We're going to build a crop-spraying drone for one of the big farm-machinery makers, who will sell it under their own name to contractors spraying rice, maize and orchards. They want 40,000 a year. They reopen the price every January and expect about 3% off each time, so I want a build cost under 3,000 dollars without the battery, and a design that gets cheaper with volume. Tooling money is there if it pays back.

It carries 40 litres, 40 kg of liquid. Ready to fly with its battery but an empty tank it may weigh 58 kg at most. One person must be able to pack it up without tools to fit a trailer space 1.4 m wide, 1.3 m long and 1.0 m high. It runs on the customer's existing pack: 52.2 V, 30 Ah, 12.1 kg, good for 400 A for a few seconds. The pack is 330 mm wide, 99 thick apart from the connector housing on its back, and 340 high with its handle, has a 51 mm guide groove in each end, and drops onto a 12-blade connector. I want 6 minutes of hover with a full tank, and lift of at least 1.2 times the full take-off weight for gusts. If one motor quits it has to come down under control.

It should spray at least 14 L/min, with droplet size changed in flight, and the pilot must see how much liquid is left. It has to follow the ground and see obstacles ahead and behind. Expect 40 °C days, pesticide and fertiliser over everything, and a hose-down every evening. The tank must come out in the field with one hex key, yet stay on if the drone lands upside down full.

# The design

**What 92 kg asks of the rotors**

I budget 52 kg with battery; 40 kg of liquid makes 92 kg, or 902 N. On four lifting points that is 226 N each in hover. I size the structure for 480 N at each, the most its motors can give.

A single rotor on each of four arms is cheapest, but one stopped motor drops a corner. Eight separate 1,372 mm rotors on a ring would survive that, but the ring is 3.6 m across and the machine 5 m, with eight arms to fold. So each of four arms carries two rotors on one axis, turning opposite ways. The cost is some efficiency, because the lower rotor works in the upper one's wash.

Hover takes about 7.5 N·m at 1,420 rpm from each motor. A direct-drive outrunner of 48 rpm/V gives 0.2 N·m per amp, so its 80 A controller allows 16 N·m, and it is rated for 10. There is no gearbox to wear. Two 25 x 37 x 7 mm sealed bearings carry each hollow shaft.

**Blades at 640,000 a year**

Laid-up carbon blades would break the price, so I mould them solid in glass-filled nylon, 5.8 mm thick over most of their length. At 2,070 rpm one blade pulls outward with about 0.083 kg·m x (217 rad/s)² = 3.9 kN. A clamp plate ties the outer ends of the two M8 blade bolts together. The blades swing on these bolts for packing.

**Four arms that pass each other**

The front arms fold back and the rear ones forward, along the same sides of the body. On level rails the upper rotors of the folded front arms would meet the lower ones of the rear arms. The deck therefore climbs 11.5 degrees toward the tail, which puts the rear hinges 125 mm above the front ones.

At 480 N and 750 mm the hinge sees 360 N·m. The arm is a 50 x 2 mm carbon tube. At the sleeve's mouth it carries 480 N x 642 mm / 3,480 mm³ = 89 MPa. The same tube in aluminium would add about 0.2 kg an arm. A 10 mm bolt passes through a die-cast sleeve and clevis; 360 N·m over 63.5 mm puts 5.7 kN into each 8.5 mm cheek.

A hand lever draws a hook over a pin and passes centre. An eccentric pin sets its pull to 1 kN. A rubber pad keeps the lock taut, a sprung catch holds the lever, and a proximity switch reports an unlocked arm.

**Body, pack and legs**

Two 60 x 20 x 2 mm aluminium box rails stand 354 mm apart inside, which leaves 12 mm each side of the pack for its guides. Die-cast end frames join them and carry the hinges. The tank sits ahead of the pack, so the two balance about the rotors' centre. Bent 25 mm aluminium skids hold the body up. Radars look out from the nose and from between the rear legs. Two vision cameras look forward and up, and the pilot's camera hangs under the nose.

**A tank that is weighed and held down**

A float misreads a tilting tank. I stand it on three load cells instead, each rated 50 kg. Straps would bypass the cells, so the hold-down passes through them too. A ledge on the tank hooks under the front saddle with 1 mm of play, and four shoulder screws pass through the rear saddles with 0.5 mm. For 2 g upside down, a 44 kg tank pulls 863 N in all, about 310 N on the most loaded cell against its 490 N. The tank is blown HDPE with a nominal 3 mm wall.

**Droplets by speed, not by nozzle**

A pressure nozzle ties droplet size to flow. A spinning disc sets it by speed, so I use two disc atomizers. Slinging 8 L/min off a 36.5 mm radius at 15,000 rpm takes 0.133 kg/s x (57 m/s)² = 440 W, so each gets a 500 W motor. They hang under the rear rotors, in the downwash, each on a fixed 18 mm stem through the lower motor's 20 mm shaft bore. A boom that wide would need folds of its own.

Each side has a centrifugal pump. Its vanes reach 20.3 mm radius, 19 m/s at 9,000 rpm, for about 1.8 bar; the line needs an estimated 1.3. A magnetic coupling drives it through a plastic wall, so no shaft seal meets the chemical. Pump and atomizer motors sit in aluminium housings that shed their heat.

**Tools that earn their price**

One clevis casting and one sleeve casting serve all four corners. One bracket casting serves all eight motors, 320,000 a year; two in each drone get an extra bore for the stem. The pod shell fits either side. Rotor lean differs front to rear, and only the holes in the arm tubes set it. These castings are A380. The bracket is only drilled and tapped in a jig; the clevis, its foot and the sleeve's socket are milled as well. Covers are PC-ABS; caps, coupling nuts and the pumps' moulded wet parts are glass-filled polypropylene. The rotor motors are bought as stators and magnet rings; small motors, sensors, valves and the flow meter come complete.

**Leads and hoses through a hinge**

Two 50 mm² leads run from the connector to bus bars in the tail. Pairs of 25 mm² run through the rails to the nose. Arm leads pass through a duct, a rubber boot and the clevis into the tube, where a loose coil pays out as the arm folds. Spray hoses go from the pumps through the flow meter and the rear arms.

**Putting it together, taking it apart**

Rails and frames come first, then legs, boards, finished arms, covers, tank, rotors, atomizers and pack. To remove the tank, lift out the pack, part three plugs and the hoses by hand, undo four screws with a 3 mm key, then tilt, slide back and lift. Hand-turned coupling nuts part the pumps from the tank's outlet.

**Check against the brief**

- 40 L and 40 kg: the volume is met. The 38 L mark lies at 714 mm, and the last 2 L take about 20 mm of the nearly 50 left under the roof. The 40 kg stays open until the clevis is thickened.
- 58 kg: not shown yet. 52 kg is my budget; the parts' masses have to be summed, thicker clevises and fuses included.
- Packed size: met, about 1.25 m wide over the folded blades, 1.1 long and 0.9 high, against 1.4, 1.3 and 1.0; no tools.
- Customer's pack: met. 50 mm guides enter its 51 mm grooves, its 330 mm fit between rails 354 apart, and the connector has 12 blades.
- 6 minutes of hover: to be tested. 30 Ah at an estimated 250 A is 7.2 minutes to empty.
- Lift of 1.2: to be tested. (400/250)^(2/3) gives 1.37. All eight motors at their peak would draw 250 A x (480/226)^(3/2) = 774 A, so the flight controller holds their sum to the pack's 400 A.
- One motor out: to be tested. The remaining rotor has about 240 N for 226 N, which is thin. The flight controller therefore shifts load to the other diagonal: at 150 N here and opposite, the other two arms carry (902 - 300) / 2 = 301 N each.
- 14 L/min: to be tested; sized for 16.
- Droplet size, liquid reading, ground and obstacle sensing: to be tested.
- One hex key: met, 3 mm for all four screws.
- Tank stays on upside down: to be tested. Blown walls vary, so the first tanks get a pull test.
- Heat, chemicals and hosing: to be tested. Cover seams drain rather than seal, but the harness boots stop short of their ducts and must be lengthened to close on them. The controllers are potted; the two body boards get a coat of varnish after soldering, with their contacts and bus bars masked.
- 40,000 a year: drawn for dies and moulds. Cavities and cycle times for the blades and brackets have to be worked out.
- 3,000 dollars: not costed. Moulded blades, shared castings and little machining serve it. Suppliers' quotes must settle it before release, along with the yearly 3% and the tooling's payback.

Weak spots I don't accept as they stand: moist blades should flutter at about 2,400 rpm, only 16% above the 2,070 reached at peak torque, so a spin test comes first. Unloaded on a fresh pack, 14 cells at 4.2 V, they could reach 48 rpm/V x 58.8 V = 2,822 rpm, so the controllers cap speed at 2,070, or lower if the spin test finds flutter below 2,400. The clevis is estimated at 150 MPa against a yield of 160 at full thrust and needs a load test. It misses the usual 1.5 on yield, 107 MPa, and must be thickened; the section has to be worked out and adds weight. The arm feeds have no fuse but the pack's, and there is no wired stop but the pack's own power button. Each controller's feed must get its own fuse at the body boards, sized to its lead. That need is missed too: an arm's two controllers share the poles of one plug, so separate poles and room for four fuses on each board have to be worked out. The power button lies among the rotors, so the pilot stops the motors by radio, which the machine already allows.

The model that follows lacks the thicker clevis, the fuses and the longer boots, and all three hold up its release. Load shift, speed cap and the 400 A limit are software, and must be in the controllers before the first flight.

design.py (build123d, millimetres) builds the pieces and their assembly, and ends with product, the parts list, where each made piece names the folder of its shop programs. Its other words: bodies: what moves as one, the first standing still; joins: how the copies of a body hold; joints: a tree, each at 0 in the pose drawn; stops: copies that meet at the end of a range; cables: drawn only; order: each copy with the way it comes from, and how far; show: about six seconds of the product at work; carries: the load of its use; yearly: how many are made in a year; spec: the ratings, loads, sizes and flows of such a product; drives: what moves each axis; tools: tool points with their payload; balances: it walks, flies, swims or balances. Part 1 of 5:

FILE: design.py
"""Crop-spraying drone: four folding arms, eight coaxial rotors, a 40 L tank, two pumps and two disc atomizers."""

from collections import defaultdict, namedtuple
from functools import cache
from math import atan2, cos, degrees, pi, radians, sin, sqrt, tan

from build123d import *


ADD, CUT, KEEP = Mode.ADD, Mode.SUBTRACT, Mode.INTERSECT
X, Y, Z = Vector(1, 0, 0), Vector(0, 1, 0), Vector(0, 0, 1)
HERE, FLIP, BOTH = Location(), Rot(180, 0, 0), (1, -1)
PITCH = {3: 0.5, 4: 0.7, 5: 0.8, 6: 1, 8: 1.25, 10: 1, 18: 1}
Hole = namedtuple("Hole", "at along d depth kind blind", defaults=("drill", False))


def spot(frame, *xyz):
    """A point of a frame, in the coordinates that the frame stands in."""
    return (frame * Pos(*xyz)).position


def heading(frame, way):
    return spot(frame, *way) - frame.position


def aim(at, way):
    """A frame at a point, with its z along a direction."""
    return Plane(Vector(at), z_dir=way).location


def across(v, side=-1):
    """A point or direction of the left side, on the side given."""
    v = Vector(v)
    return Vector(v.X, side * v.Y, v.Z)


def sided(frame, side):
    """A frame of the left side, on the side given: x and z are mirrored."""
    return Plane(across(frame.position, side), across(heading(frame, X), side), across(heading(frame, Z), side)).location


def ring_of(radius, count, first=0):
    return [(radius * cos(a), radius * sin(a)) for a in (radians(first + 360 * k / count) for k in range(count))]


def pairs(*spots):
    return [(a, side * b) for a, b in spots for side in BOTH]


# ---- Frame. "End" is 1 at the nose and -1 at the tail; "side" is 1 on the left. The deck climbs toward the tail.
DECK_HEIGHT, DECK_SLOPE = 569, 11.5
DECK = Pos(0, 0, DECK_HEIGHT) * Rot(0, DECK_SLOPE, 0)
RAIL_LENGTH, RAIL_WIDTH, RAIL_HEIGHT, RAIL_WALL, RAIL_Y = 524, 20, 60, 2, 187
RAIL_OUT, RAIL_IN, RAIL_TOP = RAIL_Y + RAIL_WIDTH / 2, RAIL_Y - RAIL_WIDTH / 2, RAIL_HEIGHT / 2
RAIL_BOLTS, FRAME_HALF = pairs((247, 17)), 203
TENON, TENON_THICK, TENON_FLANGE, RIVET_HOLE, CRADLE_NUT_HOLE = 45, 5, 5, 6, 7
FRAME_RIM, FRAME_FACE, FRAME_TOP, FRAME_BOTTOM, FRAME_WALL, FRAME_PAD, FRAME_DRAFT = 262, 335, 42, -52, 3, 7, 1.2
FRAME_RIB_Y, FRAME_PORT, FRAME_PORT_D, PORT_SIDES = 60, (120, -8), 30, {1: (1,), -1: BOTH}
PORT_WAYS = [(5, -5.5, 3), (2.5, 4, 6), (5, 2, -6)]  # a lead's diameter, outward, up
BOARD_X, BOARD_THICK = 343, 3
BOARD_SCREWS = [(k * y, z) for k in (-1, 0, 1) for y, z in ((62, -40), (102, 30))]
BOARD_WIDTH, BOARD_BOTTOM, BOARD_TOP = 216, -46, 36

# ---- Arms. In a hinge's frame x runs along the arm and y points to the side that it folds to.
ARM_LENGTH, TUBE_D, TUBE_WALL, TUBE_FROM, TUBE_TO = 750, 50, 2, 50, 700
ARM_ROOT = {1: (303, 221, 505), -1: (-300, 221, 630)}
ARM_YAW, ARM_DROOP = {1: 57, -1: 125}, {1: -0.5, -1: 1.5}
HINGE_SKEW, MOTOR_LEAN, FOLD = {1: -7, -1: 170}, {1: 7, -1: -2.5}, {1: 120, -1: 122}
PIVOT, PIVOT_D, PIVOT_BOLT, BUSH_D = (0, 20), 10, 84, 12
FOOT_X, FOOT_THICK, CLEVIS_END, CLEVIS_SIDE, CLEVIS_TOP, CLEVIS_GAP, STOP_Y = -34, 8, 45, 34, 36, 27.5, -28
FOOT_BOLTS, FOOT_DOWELS = pairs((-16, 17), (12, 17)), [(-22, 0), (1, 0)]
EYE_R, BUSH_LENGTH, HOSE_NOTCH = 13.5, 22, (10, 6)  # the notch's floor and half width
PAD_X, PAD_SIZE, PAD_FLOOR, STOP_BACK = 22, (20, 38, 5), -32.1, -36  # the pad is squeezed by a fifth
TUBE_RIVETS, TUBE_RIVET_HOLE, BOND_GAP, TUBE_STANDOFF = (66, 92), 4.9, 0.4, 1
ROOT_HALF, SOCKET_D, SOCKET_END, GLUE_GAP = 26.4, 58, 108, 0.2
LOCK_PIN, LEVER_PIN, HOOK_PIN = (34, -42), (86, -41), (98, -39.2)  # the hook's pin lies 1.6 past centre
LOCK_D, LOCK_THROW, HOOK_NOSE, STOP_LAND = 10, 0.6, 1.5, 21
LOCK_AXIS, SENSOR_AT = (LOCK_PIN[0], LOCK_PIN[1] - LOCK_THROW), (PAD_X, STOP_BACK, 0)
LEVER_FREE, LEVER_OPEN, LEVER_SWING, HOOK_FREE, HOOK_SWING = 55, 70, 99, 45.5, 95
BOOT_X, BOOT_HOLE, COLLAR_D, COLLAR_FROM, COLLAR_TO, COLLAR_LUG = -9, 26, 54, 146, 194, 12
CATCH_PIN, CATCH_SCREWS, CATCH_THICK, CATCH_HALF, CATCH_LIP, CATCH_BEND = (147, -38), (28, 39), 0.5, 5, 4.5, (2.5, 40)
CATCH_FREE, CATCH_LIFT = 25, 8  # the leaf's free length, and the degrees by which it is lifted off its pin
COLLAR_SCREWS = [(CATCH_PIN[0] + x, CATCH_PIN[1]) for x in CATCH_SCREWS]
SLACK_FROM, SLACK_PITCH, SLACK_TURNS, SLACK_R = 110, 160, 3, 17  # the harness lies in a loose coil in the tube, which pays out 75 as the arm folds
CRADLE_STATION, CRADLE_DROP, CRADLE_OUT, CRADLE_HALF, CRADLE_FOOT = 165, 76, 64, 12, 5
CRADLE_PEG, CRADLE_PEG_D = -24, 6

# ---- Pods. In a pod's frame x runs along the arm and z along the rotor axis, from the middle of the tube.
CUP_D, CUP_TOP, CUP_FLOOR, BRACKET_SLIT, BRACKET_END = 100, 48, 44, 0.5, -166
CHANNEL_IN, CHANNEL_OUT, CHANNEL_TOP, BRACKET_DRAFT = 27, 44, 30, 1.5
CLAMP_BOLTS, PEG_X = [(-138, 35.5), (-100, -35.5)], -118
SHELL_SCREW, SHELL_SEAT, SHELL_WALL, SHELL_BLEND = (-22, 39), 47, 2, 25
SHELL_ROWS = [(20, 13, 79), (56, 3, 66), (68, 0, 59)]  # height, centre along the arm, radius
ESC_X, ESC_LENGTH, ESC_WIDTH, ESC_DEPTH, ESC_FINS = -112, 106, 60, 13, 25
ESC_SCREWS, ESC_BOARD, ESC_BOARD_Z, ESC_BOARD_THICK = pairs((-46, 23), (46, 23)), (98, 52), 2, 2
ESC_FEED, ESC_PHASES, ESC_LEAD = (26.2, 6.5), (33.6, 9.4), 3.8  # the leads' pads
ESC_CANS, ESC_CEILING = [(43, 0), *pairs((43, 10.8), (33.8, 19.8), (23, 19.8))], 22  # the link capacitors, 10 x 17
STATOR_D, STATOR_STACK, STATOR_BORE, STATOR_Z, RING_D, RING_BORE, RING_TOP = 100, 33, 46, 66, 110, 106, 106
SHAFT_D, SHAFT_BORE, BEARING_D, BEARING_WIDTH, BEARING_Z = 25, 20, 37, 7, (54, 93)  # bearing 6805
BASE_TOP, BASE_BORE, SHAFT_FOOT, SHAFT_HEAD, SHAFT_HEAD_D = 100, 34, 50.5, 117, 30
BEARING_SEAT, FLOATING_SEAT, JOURNAL = BEARING_D - 0.02, BEARING_D + 0.01, SHAFT_D + 0.01  # N7, H7 and k5
HUB_D, HUB_PRESS, HUB_NOSE, WAVE_ROOM = 27, 0.05, 100.5, 2
CLIP_D, CLIP_GROOVE, CLIP_BACK, CLIP_LUG = 23.9, 1.3, 3, 4.4  # DIN 471 groove and ring for a 25 shaft
MOTOR_BOLTS, PHASE_PORT = ring_of(36, 4, 45), (-35, 0)
BELL_TOP, FAN_D, FAN_TOP, FAN_SCREWS = 111, 132, 118, pairs((23, 40), (-23, 40))
ROTOR_D, BLADE_PIVOT, BLADE_ROOT, BLADE_WASHER, BLADE_SWING = 1372, 40, 9.8, 1, 119
BOSS_TOP, CLAMP_Z, CLAMP_THICK = 121, 133, 6
BLADE_Z = BOSS_TOP + BLADE_WASHER + BLADE_ROOT / 2
FRICTION_BORE, FRICTION_CORD, FRICTION_GROOVE = 18, 2.5, 1.8  # an O-ring, squeezed by a fifth, presses each root against its washers
BLADE_ROWS = [  # from the pivot: station, chord, leading edge, pitch, thickness, edge thickness, rise
    (12, 28, 14, 0, 5.8, 5.4, 0), (40, 31, 15, 2, 5.8, 4.6, 0), (75, 46, 20, 8, 5.8, 2.8, 1), (115, 70, 28, 16, 5.8, 1.4, 3),
    (160, 90, 34, 18, 5.8, 1.2, 5), (210, 95, 36, 16, 5.8, 1.2, 7), (270, 89, 34, 14, 5.8, 1.2, 9), (340, 78, 30, 12, 5.8, 1.2, 12),
    (420, 66, 26, 10, 5.8, 1.2, 15), (500, 54, 22, 9, 5.8, 1.2, 18), (560, 45, 19, 8.2, 5.4, 1.2, 20.4), (610, 38, 16, 7.5, 4.5, 1.2, 22.5),
    (ROTOR_D / 2 - BLADE_PIVOT, 32, 14, 7, 3.6, 1.2, 24)]
BLADE_SECTION = [(0, 0), (0.04, 0.66), (0.12, 0.95), (0.3, 1), (0.55, 0.88), (0.8, 0.36), (1, 0)]  # shares of the chord and of the thickness
STOW_SPLAY = {(1, 1): 20, (1, -1): 26, (-1, 1): 14, (-1, -1): 27}  # folded blades, outward of their arm
ROTOR_AZIMUTH = {(1, 1): (60, 10), (1, -1): (233, 217), (-1, 1): (40, 15), (-1, -1): (183, 320)}  # upper, lower

# ---- Atomizers, in the rear pods' frames.
STEM_D, STEM_BORE, STEM_TOP, STEM_KEY, STEM_FOOT = 18, 13, -28, -166, -186  # through the lower motor's hollow shaft
STEM_BOSS, STEM_SEAT, STEM_COLLAR, STEM_FLAT, STEM_RELIEF, STEM_PILOT, CLAMP_BORE = 34, 46, (25, 3), 10, (16.5, 2), STEM_D - 0.03, 22
STALK_TOP, STALK_HALF, STALK_WALL, STALK_SCREWS = -150, 17, 2.5, [(-20, -210), (9, -222), (-62, -296)]
ATOMIZER_X, ATOMIZER_D, ATOMIZER_TOP, ATOMIZER_FLOOR, GUARD_Z, GUARD_D = -88, 50, -324, -362, -386, 84
VALVE_AT, VALVE_D = (-6, -244), 22
INLET_AT, INLET_WAY = Vector(ATOMIZER_X + 25, 0, -374), Vector(cos(radians(25)), 0, sin(radians(25)))
INLET_THREAD, INLET_BOSS = 10, 19  # M10 x 1, in a boss that stands so far from the axis
SMALL_MOTOR_BOLTS, SMALL_SHAFT, DISC_MOTOR_LENGTH = pairs((0, 12.5)), 6, 48

# ---- Landing gear. Each skid lies in one splayed plane: x forward, z up that plane.
SKID_D, SKID_WALL, SKID_BEND, SKID_SPLAY, FOOT_HEIGHT = 25, 2, 50, 5.7, 19
SKID = Pos(0, 229, FOOT_HEIGHT + 0.7) * Rot(SKID_SPLAY, 0, 0)
SKID_PATH = [(291, 430), (346, 125), (310, 0), (200, 0), (92, 87), (-221, 87), (-330, 0), (-442, 0), (-454, 118), (-297, 550)]
FEET_X, CROSS_D, CROSS_WALL, CROSS_LENGTH, CROSS_Z = (246, -376), 18, 1.5, 374, 275
LEG_SOCKET, LEG_BORE, LEG_BOLT, LEG_FLANGE, LEG_SCREWS = 52, SKID_D + 0.15, 38, 6, [(274, 140), (322, 140)]
TEE_SCREWS = [(-21, 24), (-21, -24), (-48, 14)]
RADAR_D, REAR_RADAR_AT, REAR_RADAR_ENDS, HANGER_THICK, HANGER_PINCH = 106, (14, -92), (-62, 72), 12, 17
HANGER_PINCHES, LEG_TIES, TIED_LEAD = {"Wide radar hanger": (-5.5, 5.5), "Radar hanger": (0,)}, (-105, -240), SKID_D / 2 + 2.5

# ---- Nose and tail, in the deck's frame.
COVER_WALL, COVER_EDGE, SEAM_GAP = 2.2, 9, 0.4
SEAM, HOOD_RIM, HOOD_TOP, BELLY_FLOOR = {1: 455, -1: 435}, {1: 46, -1: 16}, {1: 88, -1: 62}, -78
TAIL_WELL = 49
HOOD_SCREWS = {1: pairs((273, FRAME_RIB_Y), (322, FRAME_RIB_Y)), -1: pairs((-322, FRAME_RIB_Y))}
BELLY_SCREW_X, TONGUE_Y, TONGUE_REACH = 320, (122, 100), 9
FLANK_SCREWS, FLANK_TONGUE, KNUCKLE_Y = {"belly": (352, 52), "cover": (446, 56)}, 153.4, 100
DUCT_AT = {1: (353, 18), -1: (-343, -24)}
DUCT_SHAPE = {1: [(94, 0), (78, 33), (29, 38), (2, 0)], -1: [(88, 0), (77, 21), (48, 22), (6, 0)]}
DUCT_SCREWS, DUCT_PORT = pairs((64, 14)), 43
RADAR_AT, RADAR_HEIGHT, RADAR_BOLTS = (370, 0, 604), 144, ring_of(42, 3)
VISION_SCREWS, EYE_AT, EYE_WAY = pairs((276, 83), (398, 85)), Vector(432, 66, 101), Vector(1, 0, 1).normalized()
LAMP_CHEEK, LAMP_Y, LAMP_Z = [(488, 80), (470, 154)], 112, 54
ANTENNA_AT, WHIP_AT, CAMERA_X = (-323, 158), (392, 100), 436
RECEIVER_X, RECEIVER_SCREWS = -406, pairs((0, 24))
BELLY_PORT = {1: (CAMERA_X - 24, 0), -1: (-392, 100)}
CONNECTOR_X, POLE_Y, GROMMET_HOLE = -281, 18, 8
VOLTS, MOTOR_AMPS, HOVER_AMPS = 52.2, 80, 31
MODULES, MODULE_Y, MODULE_SCREWS = ("Radio", "Avionics", "Spray"), (-48, 0, 48), [(-15, -27), (15, 17)]
SIGNAL_ROWS = {1: {"controllers": 18, "lamp": 1, "radar": -16}, -1: {"controllers": 18, "atomizer": 1, "pump": -16}}
SIGNAL_PLUGS = {end: {(job, side): (end * side * 88, z) for side in BOTH for job, z in rows.items() if (job, side) != ("radar", 1)} for end, rows in SIGNAL_ROWS.items()}
SENSOR_PLUGS = {1: {("lock", 1): (84, 30), ("lock", -1): (-84, 30), ("link", 1): (72, 30), ("cell", 1): (60, 30)},
                -1: {("lock", 1): (-84, 30), ("lock", -1): (84, 30), ("link", 1): (-72, 30), ("meter", -1): (72, 30), ("receiver", -1): (60, 30),
                     ("radar", 1): (-72, 18), ("cell", 1): (-60, 16), ("cell", -1): (60, 16)}}
POWER_PLUGS, POWER_POLES, LEAD_HOLE = [(side * 86, -35) for side in BOTH], (-7.5, 7.5), 6.6
BAR_X, BAR_Y, BAR_SIZE, BAR_STUDS, STUD_D, STUD_HOLE = 32, -22.5, (54, 18, 3), (-18, 0, 18), 6, 10  # plus at +x; the battery's lead on the middle stud
LUG_Y, LUG_PALM, LUG_END, LUG_SLOT, TERMINAL_WASHER = -5, 3, -18, (7, 57, 7.5), 1.5
LUG_BARRELS = [(side * BAR_X + x, 11 if x else 14) for side in BOTH for x in BAR_STUDS]
LEAD_SEAL, LEAD_LAND, SEAL_GRIP = (130, 34, 10), 1, 0.5  # foam, squeezed to 7
TRUNK_D, TRUNK_ENDS, TRUNK_HOLE, TRUNK_PLUG = 9, [(20, -38), (43, -38)], 14, 24

# ---- Tank, pumps and battery, in the product's frame.
TANK_WALL, TANK_EDGE, TANK_BLEND, TANK_SEAT, TANK_BACK = 3, 12, 6, 48, -66
NECK_AT, NECK_D, NECK_BORE, NECK_FOOT, NECK_TOP = (43, 124), 104, 93, 780, 800
LEVEL_MARKS = (652, 667, 681, 697, 714)  # 30 to 38 L
CAP_THREAD, CAP_SKIRT, VENT_THREAD = 13, 18, (6.2, 0)
SUMP_FRONT, SUMP_BACK = [(8, 240), (212, 350)], [(TANK_BACK, 345), (-10, 240)]
PUMP_AT, PORT_D, PORT_BORE, GASKET, TEE_HALF = (-83, 0, 245), 32, 26, 2, 34
GASKET_FREE, MODULE_GAP, MODULE_GASKET = 2.5, 0.8, 1  # gaskets are squeezed by a fifth
SQUEEZED = Pos(0, 0, (GASKET - GASKET_FREE) / 2)
VOLUTE_TOP, SHELL_FLANGE, PUMP_D, PUMP_THREAD, PUMP_WALL_Z, PUMP_END, PUMP_OUTLET = 66, 3.5, 52, 54, 108, 148, (13, 60.8)
TANK_PLUGS, PLUG_HALF = {1: aim((-76, 112, 480), -Z), -1: aim((-76, -112, 480), -Z), 0: aim((-80, -60, 562), Y)}, 20
SPIDER_TOP, THRUST_D, THRUST_RING, PUMP_BUSH_D, PUMP_BUSH_FLANGE, HUB_ENDS, SHELL_BOSS, HUB_FLAT = 58, 10, 1.2, 6, 1.5, (60.9, 83.1), 86, 4.2
PUMP_BRACKET_Y, PUMP_JAW, METER_Z, METER_SCREW_Y = 104, 25, 440, 32
CELL_X, CELL_BOLTS, CELL_HEIGHT, CHIN_SLOPE = {1: 236, -1: -62}, (38, 56), TANK_SEAT - RAIL_TOP, 13.6
CELLS = {0: "Front load cell", 1: "Left load cell", -1: "Right load cell"}
SADDLE_RISE, SADDLE_HALF, SADDLE_IN, SADDLE_SLOPE, POCKET_EDGE, CHIN_HALF = 25, 24, 18, 20, 6, 55  # the rear saddles reach up into pockets of the tank
SADDLE_PLAY, SADDLE_LEAN, INSERT_HEAD = 0.5, 0.15, 1
SADDLE_BOLT_X, SADDLE_BOLT_Z, SADDLE_BOLT_D, SADDLE_BOLT_GRIP, SADDLE_HOLE, SADDLE_SPOT = 14, 30, 6, 30, 7, 12  # shoulder screws ISO 7379 6 x 30
CELL_UNDERSIDE, LEDGE_PLAY, LEDGE_HALF, LEDGE_EDGE = 2, 1, 66, 8  # a ledge of the tank hooks under the front saddle
LEDGE_LINE, TANK_TILT, TANK_SLIDE = [(208, 490), (250, 540), (250, 580)], 6, 20  # tilted and slid back so far, the tank lifts out
BATTERY_X, BATTERY_HALF, BATTERY_Z = (-245, -146), 165, (398, 708)
GUIDE_X, GUIDE_WIDTH, GUIDE_DEPTH, GUIDE_Z, GUIDE_SCREWS = -198, 50, 22, (430, 655), (590, 628)


def arm_line(end):
    return Pos(*ARM_ROOT[end]) * Rot(0, 0, ARM_YAW[end]) * Rot(0, ARM_DROOP[end], 0)


def hinge_frame(end, side=1):
    return sided(arm_line(end) * Rot(HINGE_SKEW[end], 0, 0), side) * (HERE if side > 0 else FLIP)


def pod_frame(end, side=1):
    return sided(arm_line(end) * Pos(ARM_LENGTH, 0, 0) * Rot(MOTOR_LEAN[end], 0, 0), side)


def cradle_frame(end, side=1):
    """At the cradle's bolt, on the rail: x along the folded arm, y outward."""
    folded = hinge_frame(end) * Pos(*PIVOT) * Rot(0, 0, FOLD[end]) * Pos(*PIVOT).inverse()
    middle, along = spot(folded, CRADLE_STATION, 0, 0), heading(folded, X)
    along = -Vector(along.X, 0, along.Z).normalized()
    up = along.cross(Y)
    return Plane(Vector(middle.X, side * RAIL_OUT, middle.Z) + up * CRADLE_DROP, along * side, up).location


def leg_frame(end):
    """At the top of a left leg: z up the leg, x forward in the skid's plane."""
    top, knee = (spot(SKID, x, 0, z) for x, z in SKID_PATH[::end][:2])
    up = (top - knee).normalized()
    return Plane(top, heading(SKID, Y).cross(up), up).location


def cross_frame(end):
    """Where the cross tube meets a left leg: x outward along the tube, y up between the legs."""
    top, up = leg_frame(end).position, heading(leg_frame(end), Z)
    return Plane(top + up * ((CROSS_Z - top.Z) / up.Z), Y, Y.cross(up)).location


def frame_face(end, up):
    """On an end frame's drafted top (1) or bottom (-1), at its rim: z out of the face."""
    return Pos(end * FRAME_RIM, 0, FRAME_TOP if up > 0 else FRAME_BOTTOM) * Rot(0, end * up * FRAME_DRAFT, 0) * (HERE if up > 0 else FLIP)


def on_frame(end, up, x, y):
    return frame_face(end, up) * Pos(x - end * FRAME_RIM, up * y, 0)


def cell_frame(side):
    """Under a load cell's saddle: on the front frame (0) or on a side's rail."""
    return DECK * (Pos(CELL_X[-1], side * RAIL_Y, RAIL_TOP) * Rot(0, 0, 180) if side else on_frame(1, 1, CELL_X[1], 0))


# ================================================================ Features

def outline(*corners):
    """A sketch through corners (x, y) or (x, y, radius)."""
    with BuildSketch() as sketch:
        area = sum(a[0] * b[1] - a[1] * b[0] for a, b in zip(corners, corners[1:] + corners[:1]))
        Polygon(*[c[:2] for c in corners[::1 if area > 0 else -1]], align=None)
        for x, y, radius in (c for c in corners if len(c) > 2 and c[2]):
            fillet(sketch.vertices().sort_by_distance((x, y, 0))[0], radius)
    return sketch.face()


def oblong(x0, x1, y0, y1, radius=0):
    return outline((x0, y0, radius), (x1, y0, radius), (x1, y1, radius), (x0, y1, radius))


def disc(d, x=0, y=0):
    with BuildSketch() as sketch, Locations((x, y)):
        Circle(d / 2)
    return sketch.face()


def lobed(d, count, scallop, depth):
    """The outline of a hand grip: a circle with round scallops."""
    with BuildSketch() as sketch:
        Circle(d / 2)
        with PolarLocations(d / 2 + scallop / 2 - depth, count):
            Circle(scallop / 2, mode=CUT)
    return sketch.face()


def flatted(d, flat=SMALL_SHAFT / 2 - 0.8):
    """A round section with one flat, so far from its centre."""
    with BuildSketch() as sketch:
        Circle(d / 2)
        add(oblong(flat, d, -d, d), mode=CUT)
    return sketch.face()


def lift(point, axis, level):
    """A sketch point at a level along an axis. Sketches read (y, z) along x, (x, z) along y and (x, y) along z."""
    a, b = point
    return Vector({"x": (level, a, b), "y": (a, level, b), "z": (a, b, level)}[axis])


def prism(sketch, start, stop, taper=0, axis="z"):
    """A sketch extruded from start to stop, narrowing by its draft as it goes."""
    plane = {"x": Plane.YZ.offset(start), "y": Plane.XZ.offset(-start), "z": Plane.XY.offset(start)}[axis]
    way = lift((0, 0), axis, stop - start)
    solid = Solid.extrude(plane.location * sketch, way)
    if taper:
        sides = [f for f in solid.faces() if abs(f.normal_at().dot(way.normalized())) < 0.01]
        solid = solid.draft(sides, Plane(plane.origin, z_dir=way), taper)
    return solid


def pad(sketch, start, stop, taper=0, axis="z", mode=ADD, at=(HERE,)):
    solid = prism(sketch, start, stop, taper, axis)
    add([place * solid for place in at], mode=mode)


def pad_both(sketch, half, taper, axis="z", mode=ADD, middle=0):
    """An extrusion to both sides of a parting plane, drafted away from it."""
    first, second = (prism(sketch, middle, middle + way * half, taper, axis) for way in BOTH)
    add(first + second, mode=mode)


def pegs(d, start, stop, spots=((0, 0),), taper=0, axis="z", mode=ADD):
    """Round bosses, or cored holes, of diameter d at their start."""
    pad(disc(d), start, stop, taper, axis, mode, [Pos(lift(s, axis, 0)) for s in spots])


def turned(*profile, at=(HERE,), mode=ADD):
    """A profile (radius, z) revolved about the z of each frame."""
    solid = Solid.revolve(Plane.XZ.location * outline(*profile), 360, Axis.Z)
    add([place * solid for place in at], mode=mode)


def around(count, first=0):
    return [Rot(0, 0, first + 360 * k / count) for k in range(count)]


def drill(holes):
    """Drilled, reamed and tapped holes. A blind one ends in the drill's point, three pitches under its thread."""
    tools = []
    for hole in holes:
        r = hole.d / 2
        profile = [(0, 0), (r, 0), (r, hole.depth), (0, hole.depth + 0.6 * r * hole.blind)]
        if hole.blind and hole.kind == "tap":
            core, floor = r - PITCH[hole.d] / 2, hole.depth + 3 * PITCH[hole.d]
            profile[3:] = [(core, hole.depth), (core, floor), (0, floor + 0.6 * core)]
        tools.append(aim(hole.at, hole.along) * Solid.revolve(Plane.XZ.location * outline(*profile), 360, Axis.Z))
    add(tools, mode=CUT)


def nut_bore(d, pitch, mouth, floor, cast, run_out=1):
    """A bore along z, moulded at the thread's core size; its thread ends so many pitches short of the floor."""
    pegs(d - 1.1 * pitch, floor, mouth, taper=-0.7, mode=CUT)
    if not cast:
        pegs(d, floor + run_out * pitch * (1 if mouth > floor else -1), mouth, mode=CUT)


def walls(points, axis, lean=0, level=0):
    """Facets (point, outward normal) along an anticlockwise line of a sketch, leaning in toward +axis."""
    return [(lift(a, axis, level), lift((b[1] - a[1], a[0] - b[0]), axis, 0).normalized() + lift((0, 0), axis, tan(radians(lean)))) for a, b in zip(points, points[1:])]


def facet(frame):
    return frame.position, heading(frame, Z)


def twinned(facets):
    return [(across(point, side), across(normal, side)) for point, normal in facets for side in BOTH]


def block(facets, edge=0, inset=0):
    """The convex body inside some facets, with its edges rounded; with inset, the room inside a wall of that thickness."""
    solid = Solid.make_box(3000, 3000, 3000, Plane((-1500, -1500, -1500)))
    for point, normal in facets:
        normal = Vector(normal).normalized()
        solid = solid.split(Plane(Vector(point) - normal * (edge or inset), z_dir=normal), Keep.BOTTOM)
    return solid.offset_3d([], edge - inset) if edge else solid


def creases(solid, hollow=True):
    """The sharp edges at which a body is hollow, or else those at which it stands out."""
    sides = defaultdict(list)
    for face in solid.faces():
        for edge in face.edges().filter_by(lambda e: e.length > 0.001):
            sides[edge].append(face.normal_at(edge @ 0.5))
    return [edge for edge, (a, *b) in sides.items() if b and a.dot(b[0]) < 0.999 and solid.is_inside(edge @ 0.5 + (a - b[0]).normalized() * 0.3) == hollow]


def trim(point, normal):
    """Takes off all that lies beyond a plane."""
    add(block([(point, -Vector(normal))]), mode=CUT)


# ================================================================ Frame

def rail_seats(side=1):
    """The rivet nuts for a battery guide and a load cell: z out of the rail."""
    guide = [spot(DECK.inverse(), GUIDE_X, 0, z) for z in GUIDE_SCREWS]
    return [aim((p.X, -side * RAIL_WIDTH / 2, p.Z), Y * -side) for p in guide] + [Pos(CELL_X[-1] - x, 0, RAIL_TOP) for x in CELL_BOLTS]


def rail_holes():
    half, inward = RAIL_WIDTH / 2, DECK.inverse()
    holes = [Hole((end * x, half, z), -Y, 5.5, RAIL_WALL) for end in BOTH for x, z in RAIL_BOLTS]
    for z, d in ((0, CRADLE_NUT_HOLE), (CRADLE_PEG, CRADLE_PEG_D + 0.2)):
        holes += [Hole((p.X, half, p.Z), -Y, d, RAIL_WALL) for p in (spot(inward * cradle_frame(end), 0, 0, z) for end in BOTH)]
    return holes + [Hole(f.position, heading(f, -Z), RIVET_HOLE, RAIL_WALL) for f in rail_seats()]


@cache
def make_left_rail():
    with BuildPart() as rail:
        Box(RAIL_LENGTH, RAIL_WIDTH, RAIL_HEIGHT)
        Box(RAIL_LENGTH, RAIL_WIDTH - 2 * RAIL_WALL, RAIL_HEIGHT - 2 * RAIL_WALL, mode=CUT)
        drill(rail_holes())
    return rail.part


def make_right_rail():
    return mirror(make_left_rail(), Plane.XZ)


def end_frame_holes(end):
    holes = [Hole((end * x, side * (RAIL_OUT - RAIL_WALL), z), Y * -side, 5, TENON_THICK, "tap") for side in BOTH for x, z in RAIL_BOLTS]
    for hinge in (DECK.inverse() * hinge_frame(end, side) for side in BOTH):
        holes += [Hole(spot(hinge, FOOT_X, y, z), heading(hinge, -X), 6, FRAME_PAD + 18, "tap") for y, z in FOOT_BOLTS]
        holes += [Hole(spot(hinge, FOOT_X, y, z), heading(hinge, -X), 4, FRAME_PAD + 11) for y, z in FOOT_DOWELS]
    holes += [Hole((x, y, FRAME_TOP), -Z, 4, 9, "tap") for x, y in HOOD_SCREWS[end]]
    holes += [Hole((end * x, y, FRAME_BOTTOM), Z, 4, 9, "tap") for x, y in pairs((BELLY_SCREW_X, FRAME_RIB_Y))]
    holes += [Hole((end * x, y, FRAME_BOTTOM), Z, 6, 11, "tap") for x, y in pairs(*LEG_SCREWS)]
    on_top = [(CELL_X[1] + x, 0) for x in CELL_BOLTS] if end > 0 else pairs((CONNECTOR_X, FRAME_RIB_Y))
    holes += [Hole(f.position, heading(f, -Z), 4, 8, "tap") for f in (on_frame(end, 1, x, y) for x, y in on_top)]
    holes += [Hole(f.position, heading(f, -Z), 16, FRAME_WALL + 0.1) for f in (on_frame(end, 1, x, y) for x, y in pairs((CONNECTOR_X, POLE_Y))) if end < 0]
    return holes + [Hole((end * BOARD_X, y, z), X * -end, 3, 11, "tap") for y, z in BOARD_SCREWS]


def end_frame(end, cast=False):
    """A ribbed tray, open toward the tank. Its slanted ends carry the hinges. Its channel tenons are bonded and screwed into the rails: 227 N m and 45 MPa each at full thrust."""
    def tray(wall, pad_wall, rim):
        hinge = DECK.inverse() * hinge_frame(end)
        ends = [(spot(hinge, FOOT_X - pad_wall, 0, 0), heading(hinge, X)), ((end * FRAME_RIM, FRAME_HALF - wall, 0), (end * 0.03, 1, 0))]
        lids = [facet(frame_face(end, up) * Pos(0, 0, -wall)) for up in BOTH]
        return block([(X * end * rim, X * -end), (X * end * (FRAME_FACE - wall), X * end), *lids, *twinned(ends)])

    with BuildPart() as frame:
        add(tray(0, 0, FRAME_RIM))
        add(tray(FRAME_WALL, FRAME_PAD, FRAME_RIM - 1), mode=CUT)
        for up, lanes in ((1, (-FRAME_RIB_Y, 0, FRAME_RIB_Y)), (-1, (-LEG_SCREWS[0][1], -FRAME_RIB_Y, FRAME_RIB_Y, LEG_SCREWS[0][1]))):
            lane = [(X * end * FRAME_RIM, X * -end), (X * end * (FRAME_FACE - 1), X * end), facet(frame_face(end, up) * Pos(0, 0, -1)), facet(frame_face(end, up) * Pos(0, 0, -6.5) * FLIP)]
            rib = block(lane + twinned([((end * FRAME_RIM, 6, 0), (-end * 0.02, 1, 0))]))
            add([Pos(0, y, 0) * rib for y in lanes])
        back, top = RAIL_OUT - RAIL_WALL - 0.03, RAIL_TOP - RAIL_WALL - GLUE_GAP
        web, toe, inside = back - TENON_THICK, RAIL_IN + RAIL_WALL + GLUE_GAP, top - TENON_FLANGE
        half = [(back, top), (toe, top), (toe, inside), (web, inside)]
        section = outline(*half, *[(y, -z) for y, z in half[::-1]])
        pad(section, end * FRAME_RIM, end * (FRAME_RIM - TENON), 0.55, "x", at=[HERE, FLIP])
        flare = [(FRAME_RIM, top - 1), (FRAME_RIM + 3, top - 0.5), (FRAME_RIM + 6, top + 1.5), (FRAME_RIM + 8, top + 5), (FRAME_RIM + 12, 60), (300, 60)]
        haunch = prism(outline(*[(end * x, z) for x, z in flare], *[(end * x, -z) for x, z in flare[::-1]]), 170, 210, axis="y")
        roots = [prism(section, end * FRAME_RIM, end * 315, -0.55, "x"), prism(oblong(web, back, -61, 61), end * FRAME_RIM, end * 300, -0.55, "x") & haunch]
        roots += [prism(oblong(back - 1, FRAME_HALF, z - 1.2, z + 1.2), end * FRAME_RIM, end * 280, -1, "x") for z in (-12, 0, 12)]  # the rail's end butts on these ribs
        for side in BOTH:  # a land for the hinge's inner bolts
            add((prism(oblong(side * 160, side * 186, -34, 32), end * FRAME_FACE, end * 280, 0.6, "x") & tray(1, 1, FRAME_RIM)) - tray(FRAME_WALL, FRAME_PAD + 1.5, FRAME_RIM))
        add([place * root & tray(1, 1, FRAME_RIM) for root in roots for place in (HERE, FLIP)])
        pegs(8, end * (FRAME_FACE - 1), end * BOARD_X, BOARD_SCREWS, 3, "x")
        inner, outer = end * (FRAME_FACE - FRAME_WALL), end * (FRAME_FACE + LEAD_LAND)
        pegs(FRAME_PORT_D, inner, outer, [(side * FRAME_PORT[0], FRAME_PORT[1]) for side in PORT_SIDES[end]], -3, "x", CUT)
        if end > 0:
            pegs(TRUNK_HOLE, inner, outer, [(side * y, z) for y, z in TRUNK_ENDS for side in BOTH], -3, "x", CUT)
        else:  # a land for the foam seal, round the window of the heavy leads
            length, width, _ = LEAD_SEAL
            pad(oblong(-length / 2, length / 2, LUG_Y - width / 2, LUG_Y + width / 2, 8), outer, end * FRAME_FACE, -3, "x")
            pad(oblong(6 - length / 2, length / 2 - 6, LUG_Y + 6 - width / 2, LUG_Y + width / 2 - 6, 6), inner, outer, -3, "x", CUT)
        if not cast:
            drill(end_frame_holes(end))
    return frame.part


def make_front_frame():
    return end_frame(1)


def make_rear_frame():
    return end_frame(-1)


CRADLE_HOLES = [Hole((0, CRADLE_FOOT, 0), -Y, 5.5, CRADLE_FOOT)]


def make_arm_cradle(cast=False):
    """A ribbed hook whose jaws are 0.7 closer than the arm's rubber collar. They hold the folded arm with 100 N, against 15 from its weight."""
    y, z, jaw = CRADLE_OUT, -CRADLE_DROP, (COLLAR_D - 0.7) / 2
    with BuildSketch() as shape:
        add(outline((0, 10), (0, -42, 6), (y - 27, z - 17), (y, z + 31), (CRADLE_FOOT, -10, 6), (CRADLE_FOOT, 10, 3)))
        add(outline((y - 32.5, z - 32, 31.5), (y + 13, z - 31.5, 10), (y + 20, z - 34, 1.5), (y + 20, z + 34, 1.5), (y + 13, z + 31.5, 10), (y - 32.5, z + 32, 31.5)))
        add(disc(COLLAR_D + 2, y, z), mode=CUT)
        add(outline((y, z - jaw), (y + 13, z - jaw), (y + 22, z - 30), (y + 22, z + 30), (y + 13, z + jaw), (y, z + jaw)), mode=CUT)
    pockets = [((2.5, -12), (28, -27.5), (3, -39)), ((4, -42), (31.5, -29), (22.4, -68.5)), ((33.5, -30), (62, -46.3), (50, -48), (40, -55), (34, -64), (33.6, -86.5), (24.5, -70))]
    with BuildPart() as cradle:
        pad_both(shape.face(), CRADLE_HALF, 0.6, "x")
        for way in BOTH:
            for pocket in pockets:
                pad(outline(*[(a, b, 1) for a, b in pocket]), way * CRADLE_HALF, way * 1.5, 1, "x", CUT)
        r = CRADLE_PEG_D / 2
        turned((0, -1), (r, -1), (r, 2.2), (r - 0.8, 3), (0, 3.1), at=[Pos(0, 0, CRADLE_PEG) * Rot(90, 0, 0)])  # keeps it from turning on its screw
        if not cast:
            drill(CRADLE_HOLES)
    return cradle.part


def make_battery_guide():
    """Smooth toward the battery, ribbed toward the rail, which its face y = 0 lies on."""
    low, high = GUIDE_Z
    half = GUIDE_WIDTH / 2
    with BuildPart() as guide:
        pad(oblong(-half, half, low, high, 4), 0, -GUIDE_DEPTH, 1, "y")
        cells = [Pos(x, 0, low + 15.5 + 27.7 * k) for k in range(8) for x in (-15.6, 0, 15.6) if x or k < 5]
        pad(oblong(-6.9, 6.9, -12.9, 12.9), 0, 2.5 - GUIDE_DEPTH, 0.7, "y", CUT, cells)
        pad(oblong(-6.9, 6.9, low + 141, GUIDE_SCREWS[0] - 8), 0, 2.5 - GUIDE_DEPTH, 0.7, "y", CUT)
        pad(oblong(-6.5, 6.5, GUIDE_SCREWS[0] - 6, high - 3), -GUIDE_DEPTH, -4, 0.7, "y", CUT)
        pegs(4.6, 0, -5, [(0, z) for z in GUIDE_SCREWS], 1, "y", CUT)
    return guide.part


# ================================================================ Landing gear

def make_skid():
    with BuildPart() as skid:
        with BuildLine() as path:
            FilletPolyline(*[(x, 0, z) for x, z in SKID_PATH], radius=SKID_BEND)
        with BuildSketch(Plane(path.wire() @ 0, x_dir=Y, z_dir=path.wire() % 0)):
            Circle(SKID_D / 2)
            Circle(SKID_D / 2 - SKID_WALL, mode=CUT)
        sweep(path=path.wire())
        drill(skid_holes())
    return skid.part


def skid_holes():
    return [Hole(spot(SKID.inverse() * leg_frame(end), 0, SKID_D / 2, -LEG_BOLT), -Y, 5.2, SKID_D) for end in BOTH]


def leg_bracket_holes(end):
    deck = leg_frame(end).inverse() * DECK
    holes = [Hole(spot(deck, end * x, y, FRAME_BOTTOM - LEG_FLANGE), heading(deck, Z), 6.6, LEG_FLANGE + 2) for x, y in LEG_SCREWS]
    return holes + [Hole((0, 17, -LEG_BOLT), -Y, 5.2, 34)]


@cache
def leg_bracket(end, cast=False):
    """A bored socket that the leg is bonded and bolted into, with a hollow gusset and a flange under the end frame."""
    deck = leg_frame(end).inverse() * DECK
    top = facet(deck * frame_face(end, -1) * FLIP)
    body = [(-Z * LEG_SOCKET, -Z), (Z * 60, Z), ((end * 16.5, 0, -LEG_SOCKET), (end, 0, -0.02)), ((-end * 18, 0, -LEG_SOCKET), (-end, 0, -0.42))]
    body += twinned([((0, 16.5, -LEG_BOLT), (0, 1, -0.015))])
    corners = [spot(deck, end * x, y, FRAME_BOTTOM - LEG_FLANGE) for x, y in ((264, 130), (332, 130))]
    flange = outline(*[(p.X, p.Y, 6) for p in corners], (corners[1].X, -14, 6), (end * 10, 8), (corners[0].X, 8, 3))
    with BuildPart() as bracket:
        pad(flange, -30, 50, -1.5)
        trim(spot(deck, 0, 0, FRAME_BOTTOM - LEG_FLANGE), heading(deck, -Z))
        add(block(body, 9))
        pad(oblong(-5, 5, 15, 17.8), -2, 50, -0.55)  # the gate's land
        trim(*top)
        for bounds in ([(Z * 3.5, -Z)], [((-end * 14.6, 0, 0), (end, 0, -0.02)), (-Z * 41, -Z)]):
            add(block(body, 9, 3) & block(bounds), mode=CUT)
        pegs(LEG_BORE - 1.6, 0, -LEG_SOCKET, taper=-0.6, mode=CUT)
        pegs(LEG_BORE + 1.2, -LEG_SOCKET, 2 - LEG_SOCKET, taper=30, mode=CUT)
        if not cast:
            pegs(LEG_BORE, 0, -LEG_SOCKET, mode=CUT)
            drill(leg_bracket_holes(end))
    return bracket.part


def make_front_left_leg_bracket():
    return leg_bracket(1)


def make_front_right_leg_bracket():
    return mirror(leg_bracket(1), Plane.XZ)


def make_rear_left_leg_bracket():
    return leg_bracket(-1)


def make_rear_right_leg_bracket():
    return mirror(leg_bracket(-1), Plane.XZ)


def make_cross_tube():
    with BuildPart() as tube:
        Cylinder(CROSS_D / 2, CROSS_LENGTH)
        Cylinder(CROSS_D / 2 - CROSS_WALL, CROSS_LENGTH, mode=CUT)
    return tube.part


@cache
def make_tee_clamp():
    """Half of the clamp between a leg and a cross tube; the screws pass through this one."""
    return tee_clamp_half(3.2)


def make_tee_clamp_back():
    return mirror(tee_clamp_half(2.4), Plane.XY)


def tee_clamp_half(hole):
    leg, cross = Rot(0, 0, 5.5) * Rot(-90, 0, 0), Rot(0, -90, 0)
    with BuildPart() as half:
        turned((0, -33), (15.5, -32.5), (15.5, 32.5), (0, 33), at=[leg])
        turned((0, 0), (12, 0), (12, 58), (0, 58.5), at=[cross])
        pad(outline((-8, 30), (-25, 30, 4), (-38, 18, 4), (-54, 19, 4), (-54, -6), (-40, -10), (-25, -30, 4), (-4, -30)), 0, 3.5, 1)
        pegs(7.5, 0, 7, TEE_SCREWS, 1)
        pad(disc(SKID_D + 0.06), -40, 40, mode=CUT, at=[leg])
        turned((0, 0), (CROSS_D / 2, 0), (CROSS_D / 2, 60), (0, 60), at=[cross], mode=CUT)
        trim(Z * 0.4, -Z)
        pegs(hole, 0, 8, TEE_SCREWS, mode=CUT)
    return half.part


FOOT_HOLES = [Hole((0, 5, 19), -Y, 3.2, 10)]


def make_skid_foot(cast=False):
    with BuildPart() as foot:
        pad(disc(SKID_D + 6), -14, 14, axis="x")
        pad(outline((-9, -FOOT_HEIGHT, 2), (9, -FOOT_HEIGHT, 2), (12, -8), (-12, -8)), -14, 14, axis="x")
        pad(outline((-12, 12), (12, 12), (4, 24, 4), (-4, 24, 4)), -5, 5, axis="y")
        pad(disc(SKID_D - 0.2), -14, 14, axis="x", mode=CUT)  # stretched over the tube
        pad(oblong(-1, 1, 0, 30), -14, 14, axis="x", mode=CUT)
        if not cast:
            drill(FOOT_HOLES)
    return foot.part


HANGER_SCREWS = [(REAR_RADAR_AT[0] + x, REAR_RADAR_AT[1] + 42) for x in (-12, 12)]


def hanger_holes(name):
    return [Hole((6, HANGER_PINCH, z), -X, 3.2, 12) for z in HANGER_PINCHES[name]]


def radar_hanger(name, cast=False):
    """A slit collar on the cross tube, with a blade that screws to the radar's end."""
    (x, y), half = REAR_RADAR_AT, HANGER_THICK / 2 + HANGER_PINCHES[name][-1]
    with BuildPart() as hanger:
        pad_both(disc(CROSS_D + 8), half, 1)
        pad_both(oblong(-5.5, 5.5, 8, HANGER_PINCH + 5, 2), half, 0.5)
        pad_both(outline((-11, 0), (x - 22, y + 46, 8), (x - 20, y + 30), (x + 20, y + 30), (x + 24, y + 46, 8), (11, 0)), 2, 1)
        pegs(74, -half, half, [REAR_RADAR_AT], mode=CUT)
        pad_both(disc(CROSS_D), half, -0.55, mode=CUT)
        pad(oblong(-0.8, 0.8, 0, HANGER_PINCH + 7), -half, half, -0.5, mode=CUT)
        pegs(4.4, -half, half, HANGER_SCREWS, mode=CUT)
        if not cast:
            drill(hanger_holes(name))
    return hanger.part


def make_radar_hanger():
    return radar_hanger("Radar hanger")


def make_wide_radar_hanger():
    return radar_hanger("Wide radar hanger")


# ================================================================ Arm hinge and lock

HINGE_BASE_HOLES = [Hole((*PIVOT, CLEVIS_TOP), -Z, PIVOT_D, 2 * CLEVIS_TOP, "ream"), *[Hole((*LOCK_AXIS, way * CLEVIS_TOP), Z * -way, 6.1, 13) for way in BOTH],
                    *[Hole((FOOT_X, y, z), X, 6.6, FOOT_THICK) for y, z in FOOT_BOLTS], *[Hole((FOOT_X, y, z), X, 4.1, FOOT_THICK) for y, z in FOOT_DOWELS],
                    Hole(SENSOR_AT, Y, 6, PAD_FLOOR - STOP_BACK, "tap")]


def stop_back():
    """Backs the stop pad's recess."""
    return prism(oblong(7, 42, -25, 25, 4), -CLEVIS_SIDE, STOP_BACK, 20, "y")


def hinge_base_slides():
    """The cores of the clevis, with stock on its cheeks and foot, and of the room between the ears."""
    clevis = prism(oblong(FOOT_X + FOOT_THICK + 0.85, 70, 0.85 - CLEVIS_GAP, CLEVIS_GAP - 0.85, 5.6), STOP_Y, 120, -0.55, "y")
    clevis += prism(oblong(7, 69, -STOP_LAND, STOP_LAND, 2), STOP_Y, STOP_Y - 0.5, 5, "y")  # the sleeve bears beside the cheeks only
    clevis += prism(oblong(PAD_X - 13, PAD_X + 13, 0.5 - STOP_LAND, STOP_LAND - 0.5, 3), STOP_Y, PAD_FLOOR, 3, "y")
    floor, half = HOSE_NOTCH
    clevis += prism(outline((floor, -half, half - 0.5), (120, -half - 4), (120, half + 4), (floor, half, half - 0.5)), FOOT_X - 12, 0, 0, "x")  # the hose's way in, clear of the folded sleeve
    ears = prism(oblong(-60, 70, -CLEVIS_GAP, CLEVIS_GAP), -CLEVIS_SIDE, -120, -0.55, "y") + prism(disc(BOOT_HOLE, BOOT_X, 0), STOP_Y, -CLEVIS_SIDE - 1, -2, "y")
    ears -= stop_back()
    return {"+Y": clevis, "-Y": ears}

def make_hinge_base(cast=False):
    ear_x, ear_y = LOCK_PIN
    plan = outline((FOOT_X - 0.55, 11 - CLEVIS_SIDE), (FOOT_X + 9, -CLEVIS_SIDE - 0.7), (ear_x - 12, -CLEVIS_SIDE - 0.7), (ear_x - 9, ear_y - 9, 8), (CLEVIS_END, ear_y - 9, 9), (CLEVIS_END, CLEVIS_SIDE, 12), (FOOT_X + 6, CLEVIS_SIDE), (FOOT_X - 0.55, CLEVIS_SIDE - 10))
    with BuildPart() as base:
        pad_both(plan, CLEVIS_TOP, 0.6)
        add(stop_back())
        add(list(hinge_base_slides().values()), mode=CUT)
        for way in BOTH:
            trim((FOOT_X, 0, way * (CLEVIS_TOP - 10)), (-1, 0, way))
            pad(outline((-24, -6, 2), (-24, -32, 2), (24, -32, 2), (27, -36, 2), (41, -36, 2), (41, -6, 2)), way * CLEVIS_TOP, way * (CLEVIS_TOP - 3), 10, mode=CUT)
            pad(outline((14, 29, 2), (14, 8, 2), (5, -2, 2), (39, -2, 2), (39, 29, 8)), way * CLEVIS_TOP, way * (CLEVIS_TOP - 1.5), 10, mode=CUT)
            pad(outline((-24, 27, 2), (-24, -2, 2), (-4, -2, 2), (-13, 9, 2), (-13, 27, 2)), way * CLEVIS_TOP, way * (CLEVIS_TOP - 1.5), 10, mode=CUT)
        if not cast:
            pad(oblong(FOOT_X + FOOT_THICK, 70, -CLEVIS_GAP, CLEVIS_GAP, 6.5), STOP_Y, 60, axis="y", mode=CUT)
            trim(X * FOOT_X, -X)
            drill(HINGE_BASE_HOLES)
    return base.part


SLEEVE_HOLES = [Hole((*PIVOT, ROOT_HALF), -Z, BUSH_D, 2 * ROOT_HALF, "ream"), Hole((*LEVER_PIN, 5), -Z, 5.03, 10, "ream"),
                *[Hole((x, SOCKET_D / 2, 0), -Y, TUBE_RIVET_HOLE, 5) for x in TUBE_RIVETS]]


def root_sleeve_slides():
    """The cores of the tube's socket, of the cable way and of the ribbed flank."""
    socket = prism(disc(TUBE_D - 0.6), SOCKET_END, TUBE_FROM + 0.5, 1, "x") + prism(disc(44), TUBE_FROM + 1, 42, 2, "x") + prism(disc(70), SOCKET_END, 200, 0, "x")
    socket += prism(disc(TUBE_D + 1.8), SOCKET_END, SOCKET_END - 3, 30, "x")  # lead-in
    way = prism(oblong(-23.5, 6.3, -19, 19, 8), 42, 9, -1, "x") + prism(oblong(-24.2, 7.4, -22.5, 22.5, 4), 9, -90, -0.6, "x")
    star = [[(9.5, 1.5), (25.5, 1.5), (9.5, 21.5)], [(15.5, 19), (26.5, 5), (26.5, 19)], [(29.5, 19), (29.5, 6), (38.5, 19)], [(30, 1.5), (39.5, 1.5), (39.5, 15)]]
    flank = prism(oblong(9, 43.5, -21, 21), 29.5, 120, -2, "y") + [prism(outline(*[(x, z * s, 1) for x, z in cell]), 30, 10, 1.5, "y") for cell in star for s in BOTH]
    return {"+X": socket, "-X": way, "+Y": flank}


def make_root_sleeve(cast=False):
    flank = STOP_Y - STOP_LAND * tan(radians(0.7))
    with BuildPart() as sleeve:
        eye = [(-EYE_R, PIVOT[1] + way * EYE_R, EYE_R - 2.5) for way in BOTH]
        pad_both(outline((10, flank), (46, flank), (46, 30.5), (12, 30.5), (4, PIVOT[1] + EYE_R, 10), *eye, (10, PIVOT[1] - EYE_R, 8)), ROOT_HALF, 0.7)
        turned((0, 45), (26, 45), (SOCKET_D / 2, 48), (SOCKET_D / 2, SOCKET_END - 2), (SOCKET_D / 2 - 1.5, SOCKET_END), (0, SOCKET_END), at=[Rot(0, 90, 0)])
        pad_both(outline((54, -26), (LEVER_PIN[0] - 3, LEVER_PIN[1] - 6, 6), (LEVER_PIN[0] + 6, LEVER_PIN[1] - 6, 5.5), (LEVER_PIN[0] + 6, -26)), 5, 2)
        add(list(root_sleeve_slides().values()), mode=CUT)
        for way in BOTH:
            pegs(BUSH_D - 0.7, way * ROOT_HALF, 0, [PIVOT], 0.8, mode=CUT)
            pad(outline((62, -29.4, 1), (80, -42, 1), (81, -35, 1), (90, -34, 1), (90, -29.4, 1)), way * 5, way * 3, 5, mode=CUT)
            pad(outline((8, 4, 2), (41, 4, 2), (41, 12, 2), (8, 12, 2)), way * ROOT_HALF, way * (ROOT_HALF - 3), 15, mode=CUT)
            pegs(4.2, way * 5, 0, [LEVER_PIN], 3, mode=CUT)
        if not cast:
            pad(disc(TUBE_D + BOND_GAP), TUBE_FROM, SOCKET_END, axis="x", mode=CUT)
            drill(SLEEVE_HOLES)
    return sleeve.part


def channel(half, gap, web):
    """Turns a plan outline into a drafted channel that opens toward the arm; the web is an outline of its own."""
    pad(outline((-20, -half - 0.4), (-20, half + 0.4), (-70, half - 0.6), (-70, 0.6 - half)), 0, 200, axis="x", mode=KEEP)
    room = prism(outline((-20, -gap - 0.4), (-20, gap + 0.4), (-70, gap - 0.6), (-70, 0.6 - gap)), 0, 200, axis="x")
    add(room - prism(web, -30, 30), mode=CUT)


LEVER_HOLES = [Hole((*LEVER_PIN, 12), -Z, 4.97, 24, "ream"), Hole((HOOK_PIN[0] + 0.45, HOOK_PIN[1], 12), -Z, 6, 24),  # wide eyes let both legs of the hook bear alike
               Hole((*CATCH_PIN, 12), -Z, 3.97, 24, "ream")]


def make_lock_lever(cast=False):
    with BuildPart() as lever:
        pad(outline((79.5, -34, 5), (80, -47.5, 5), (140, -47), (154, -39), (167, -38, 1), (167.3, -33, 1), (142, -33), (98, -31.5)), -15, 15)
        channel(11.3, 5.6, outline((96.5, -60), (96, -46), (97, -44), (136, -43), (150, -35), (153, -20), (180, -20), (180, -60)))
        if not cast:
            drill(LEVER_HOLES)
    return lever.part


HOOK_HOLES = [Hole((*HOOK_PIN, 18.5), -Z, 4.97, 37, "ream"), Hole((*LEVER_PIN, 18.5), -Z, 7, 37)]


def lock_hook_slides():
    """The cores of the throat and of the seat behind the hook's nose."""
    (x, y), r = LOCK_PIN, LOCK_D / 2 + 0.04
    nose, tip = x - r + HOOK_NOSE, y + sqrt(r ** 2 - (r - HOOK_NOSE) ** 2)
    with BuildSketch() as throat:
        with BuildLine():
            Polyline((x, y - r), (x + 6.5, y - r), (x + 17, -30), (nose, -30), (nose, tip))
            ThreePointArc((nose, tip), (x - r, y), (x, y - r))
        make_face()
    return {name: prism(throat.face(), way * 11, way * 60, -0.55) for name, way in (("+Z", 1), ("-Z", -1))}


def make_lock_hook(cast=False):
    """Its nose reaches round the lock pin, so that it lifts off only once the lever has let it go."""
    x = LOCK_PIN[0]
    with BuildPart() as hook:
        pad(outline((x - 13, -39.5, 3), (x - 12.5, -56.5, 11), (44, -63.5, 20), (74, -60, 20), (105, -45, 6), (105.5, -31.5, 6), (60, -31.5), (52, -36.5), (x - 4.5, -37)), -20, 20)
        channel(18, 12, outline((40.3, -70), (40, -60), (43, -58.5), (78, -56), (77.7, -70)))
        add(list(lock_hook_slides().values()), mode=CUT)
        if not cast:
            drill(HOOK_HOLES)
    return hook.part


LOCK_LENGTH = 2 * CLEVIS_GAP - 0.3
LOCK_PIN_HOLES = [Hole((LOCK_THROW, 0, 0), -Z, 6, 14, "tap", True), Hole((LOCK_THROW, 0, -LOCK_LENGTH), Z, 6, 14, "tap", True), Hole((LOCK_D / 2, 0, -LOCK_LENGTH / 2), -X, 3, LOCK_D)]


def make_lock_pin():
    """Eccentric: a tommy bar turns it until the shut hook pulls with 1 kN, half of it against the stop pad, and its screw clamps it to the upper ear"""
    with BuildPart() as pin:
        pegs(LOCK_D, 0, -LOCK_LENGTH)
        drill(LOCK_PIN_HOLES)
    return pin.part


COLLAR_HOLES = [Hole((x, y, COLLAR_LUG), -Z, 3.2, 2 * COLLAR_LUG) for x, y in COLLAR_SCREWS]


def make_arm_collar(cast=False):
    """Guards the tube where the cradle grips it; its lug stops the lever's tail and carries the safety catch."""
    with BuildPart() as collar:
        pad(disc(COLLAR_D), COLLAR_FROM, COLLAR_TO, axis="x")
        pad(outline((156, -22), (158, -33), (169, -33), (169, -44, 2), (COLLAR_TO, -44, 5), (COLLAR_TO, -22)), -COLLAR_LUG, COLLAR_LUG)
        pad(disc(TUBE_D), COLLAR_FROM, COLLAR_TO, axis="x", mode=CUT)
        pad(oblong(-50, 0, -1, 1), COLLAR_FROM, COLLAR_TO, axis="x", mode=CUT)
        if not cast:
            drill(COLLAR_HOLES)
    return collar.part


CATCH_HOLES, CATCH_TIP, CATCH_TAIL = [(0, 4.6), *[(x, 3.2) for x in CATCH_SCREWS]], 6, CATCH_SCREWS[-1] + 5


def make_safety_catch():
    """A leaf that drops over the pin in the shut lever's tail. A finger lifts it by a lip with 13 N; the same lip leads the pin in."""
    radius, angle = CATCH_BEND
    with BuildPart() as catch:
        pad(oblong(-CATCH_TIP, CATCH_TAIL, 1 - CATCH_HALF, CATCH_HALF - 1, 1), 0, CATCH_THICK)
        pad(oblong(-CATCH_TIP, CATCH_TIP, -CATCH_HALF, CATCH_HALF), 0, CATCH_THICK)
        edge = Plane.XZ.offset(-CATCH_HALF).location * oblong(-CATCH_TIP, CATCH_TIP, 0, CATCH_THICK)
        bend = Axis((0, CATCH_HALF, CATCH_THICK + radius), X)
        lip = [Solid.revolve(edge, angle, bend), Solid.extrude(edge, Y * CATCH_LIP).rotate(bend, angle)]
        add([turn * part for turn in around(2) for part in lip])
        for x, d in CATCH_HOLES:
            pegs(d, 0, CATCH_THICK, [(x, 0)], mode=CUT)
    return catch.part


def make_stop_pad():
    """Keeps the hook taut as the joint beds in. Its 30 N m push an unlocked arm out of the sensor's reach and throw a half-shut lever open."""
    length, width, thick = PAD_SIZE
    with BuildPart() as cushion:
        pad(oblong(-length / 2, length / 2, -width / 2, width / 2, 3), 0, thick)
        pegs(GROMMET_HOLE, 0, thick, mode=CUT)
    return cushion.part
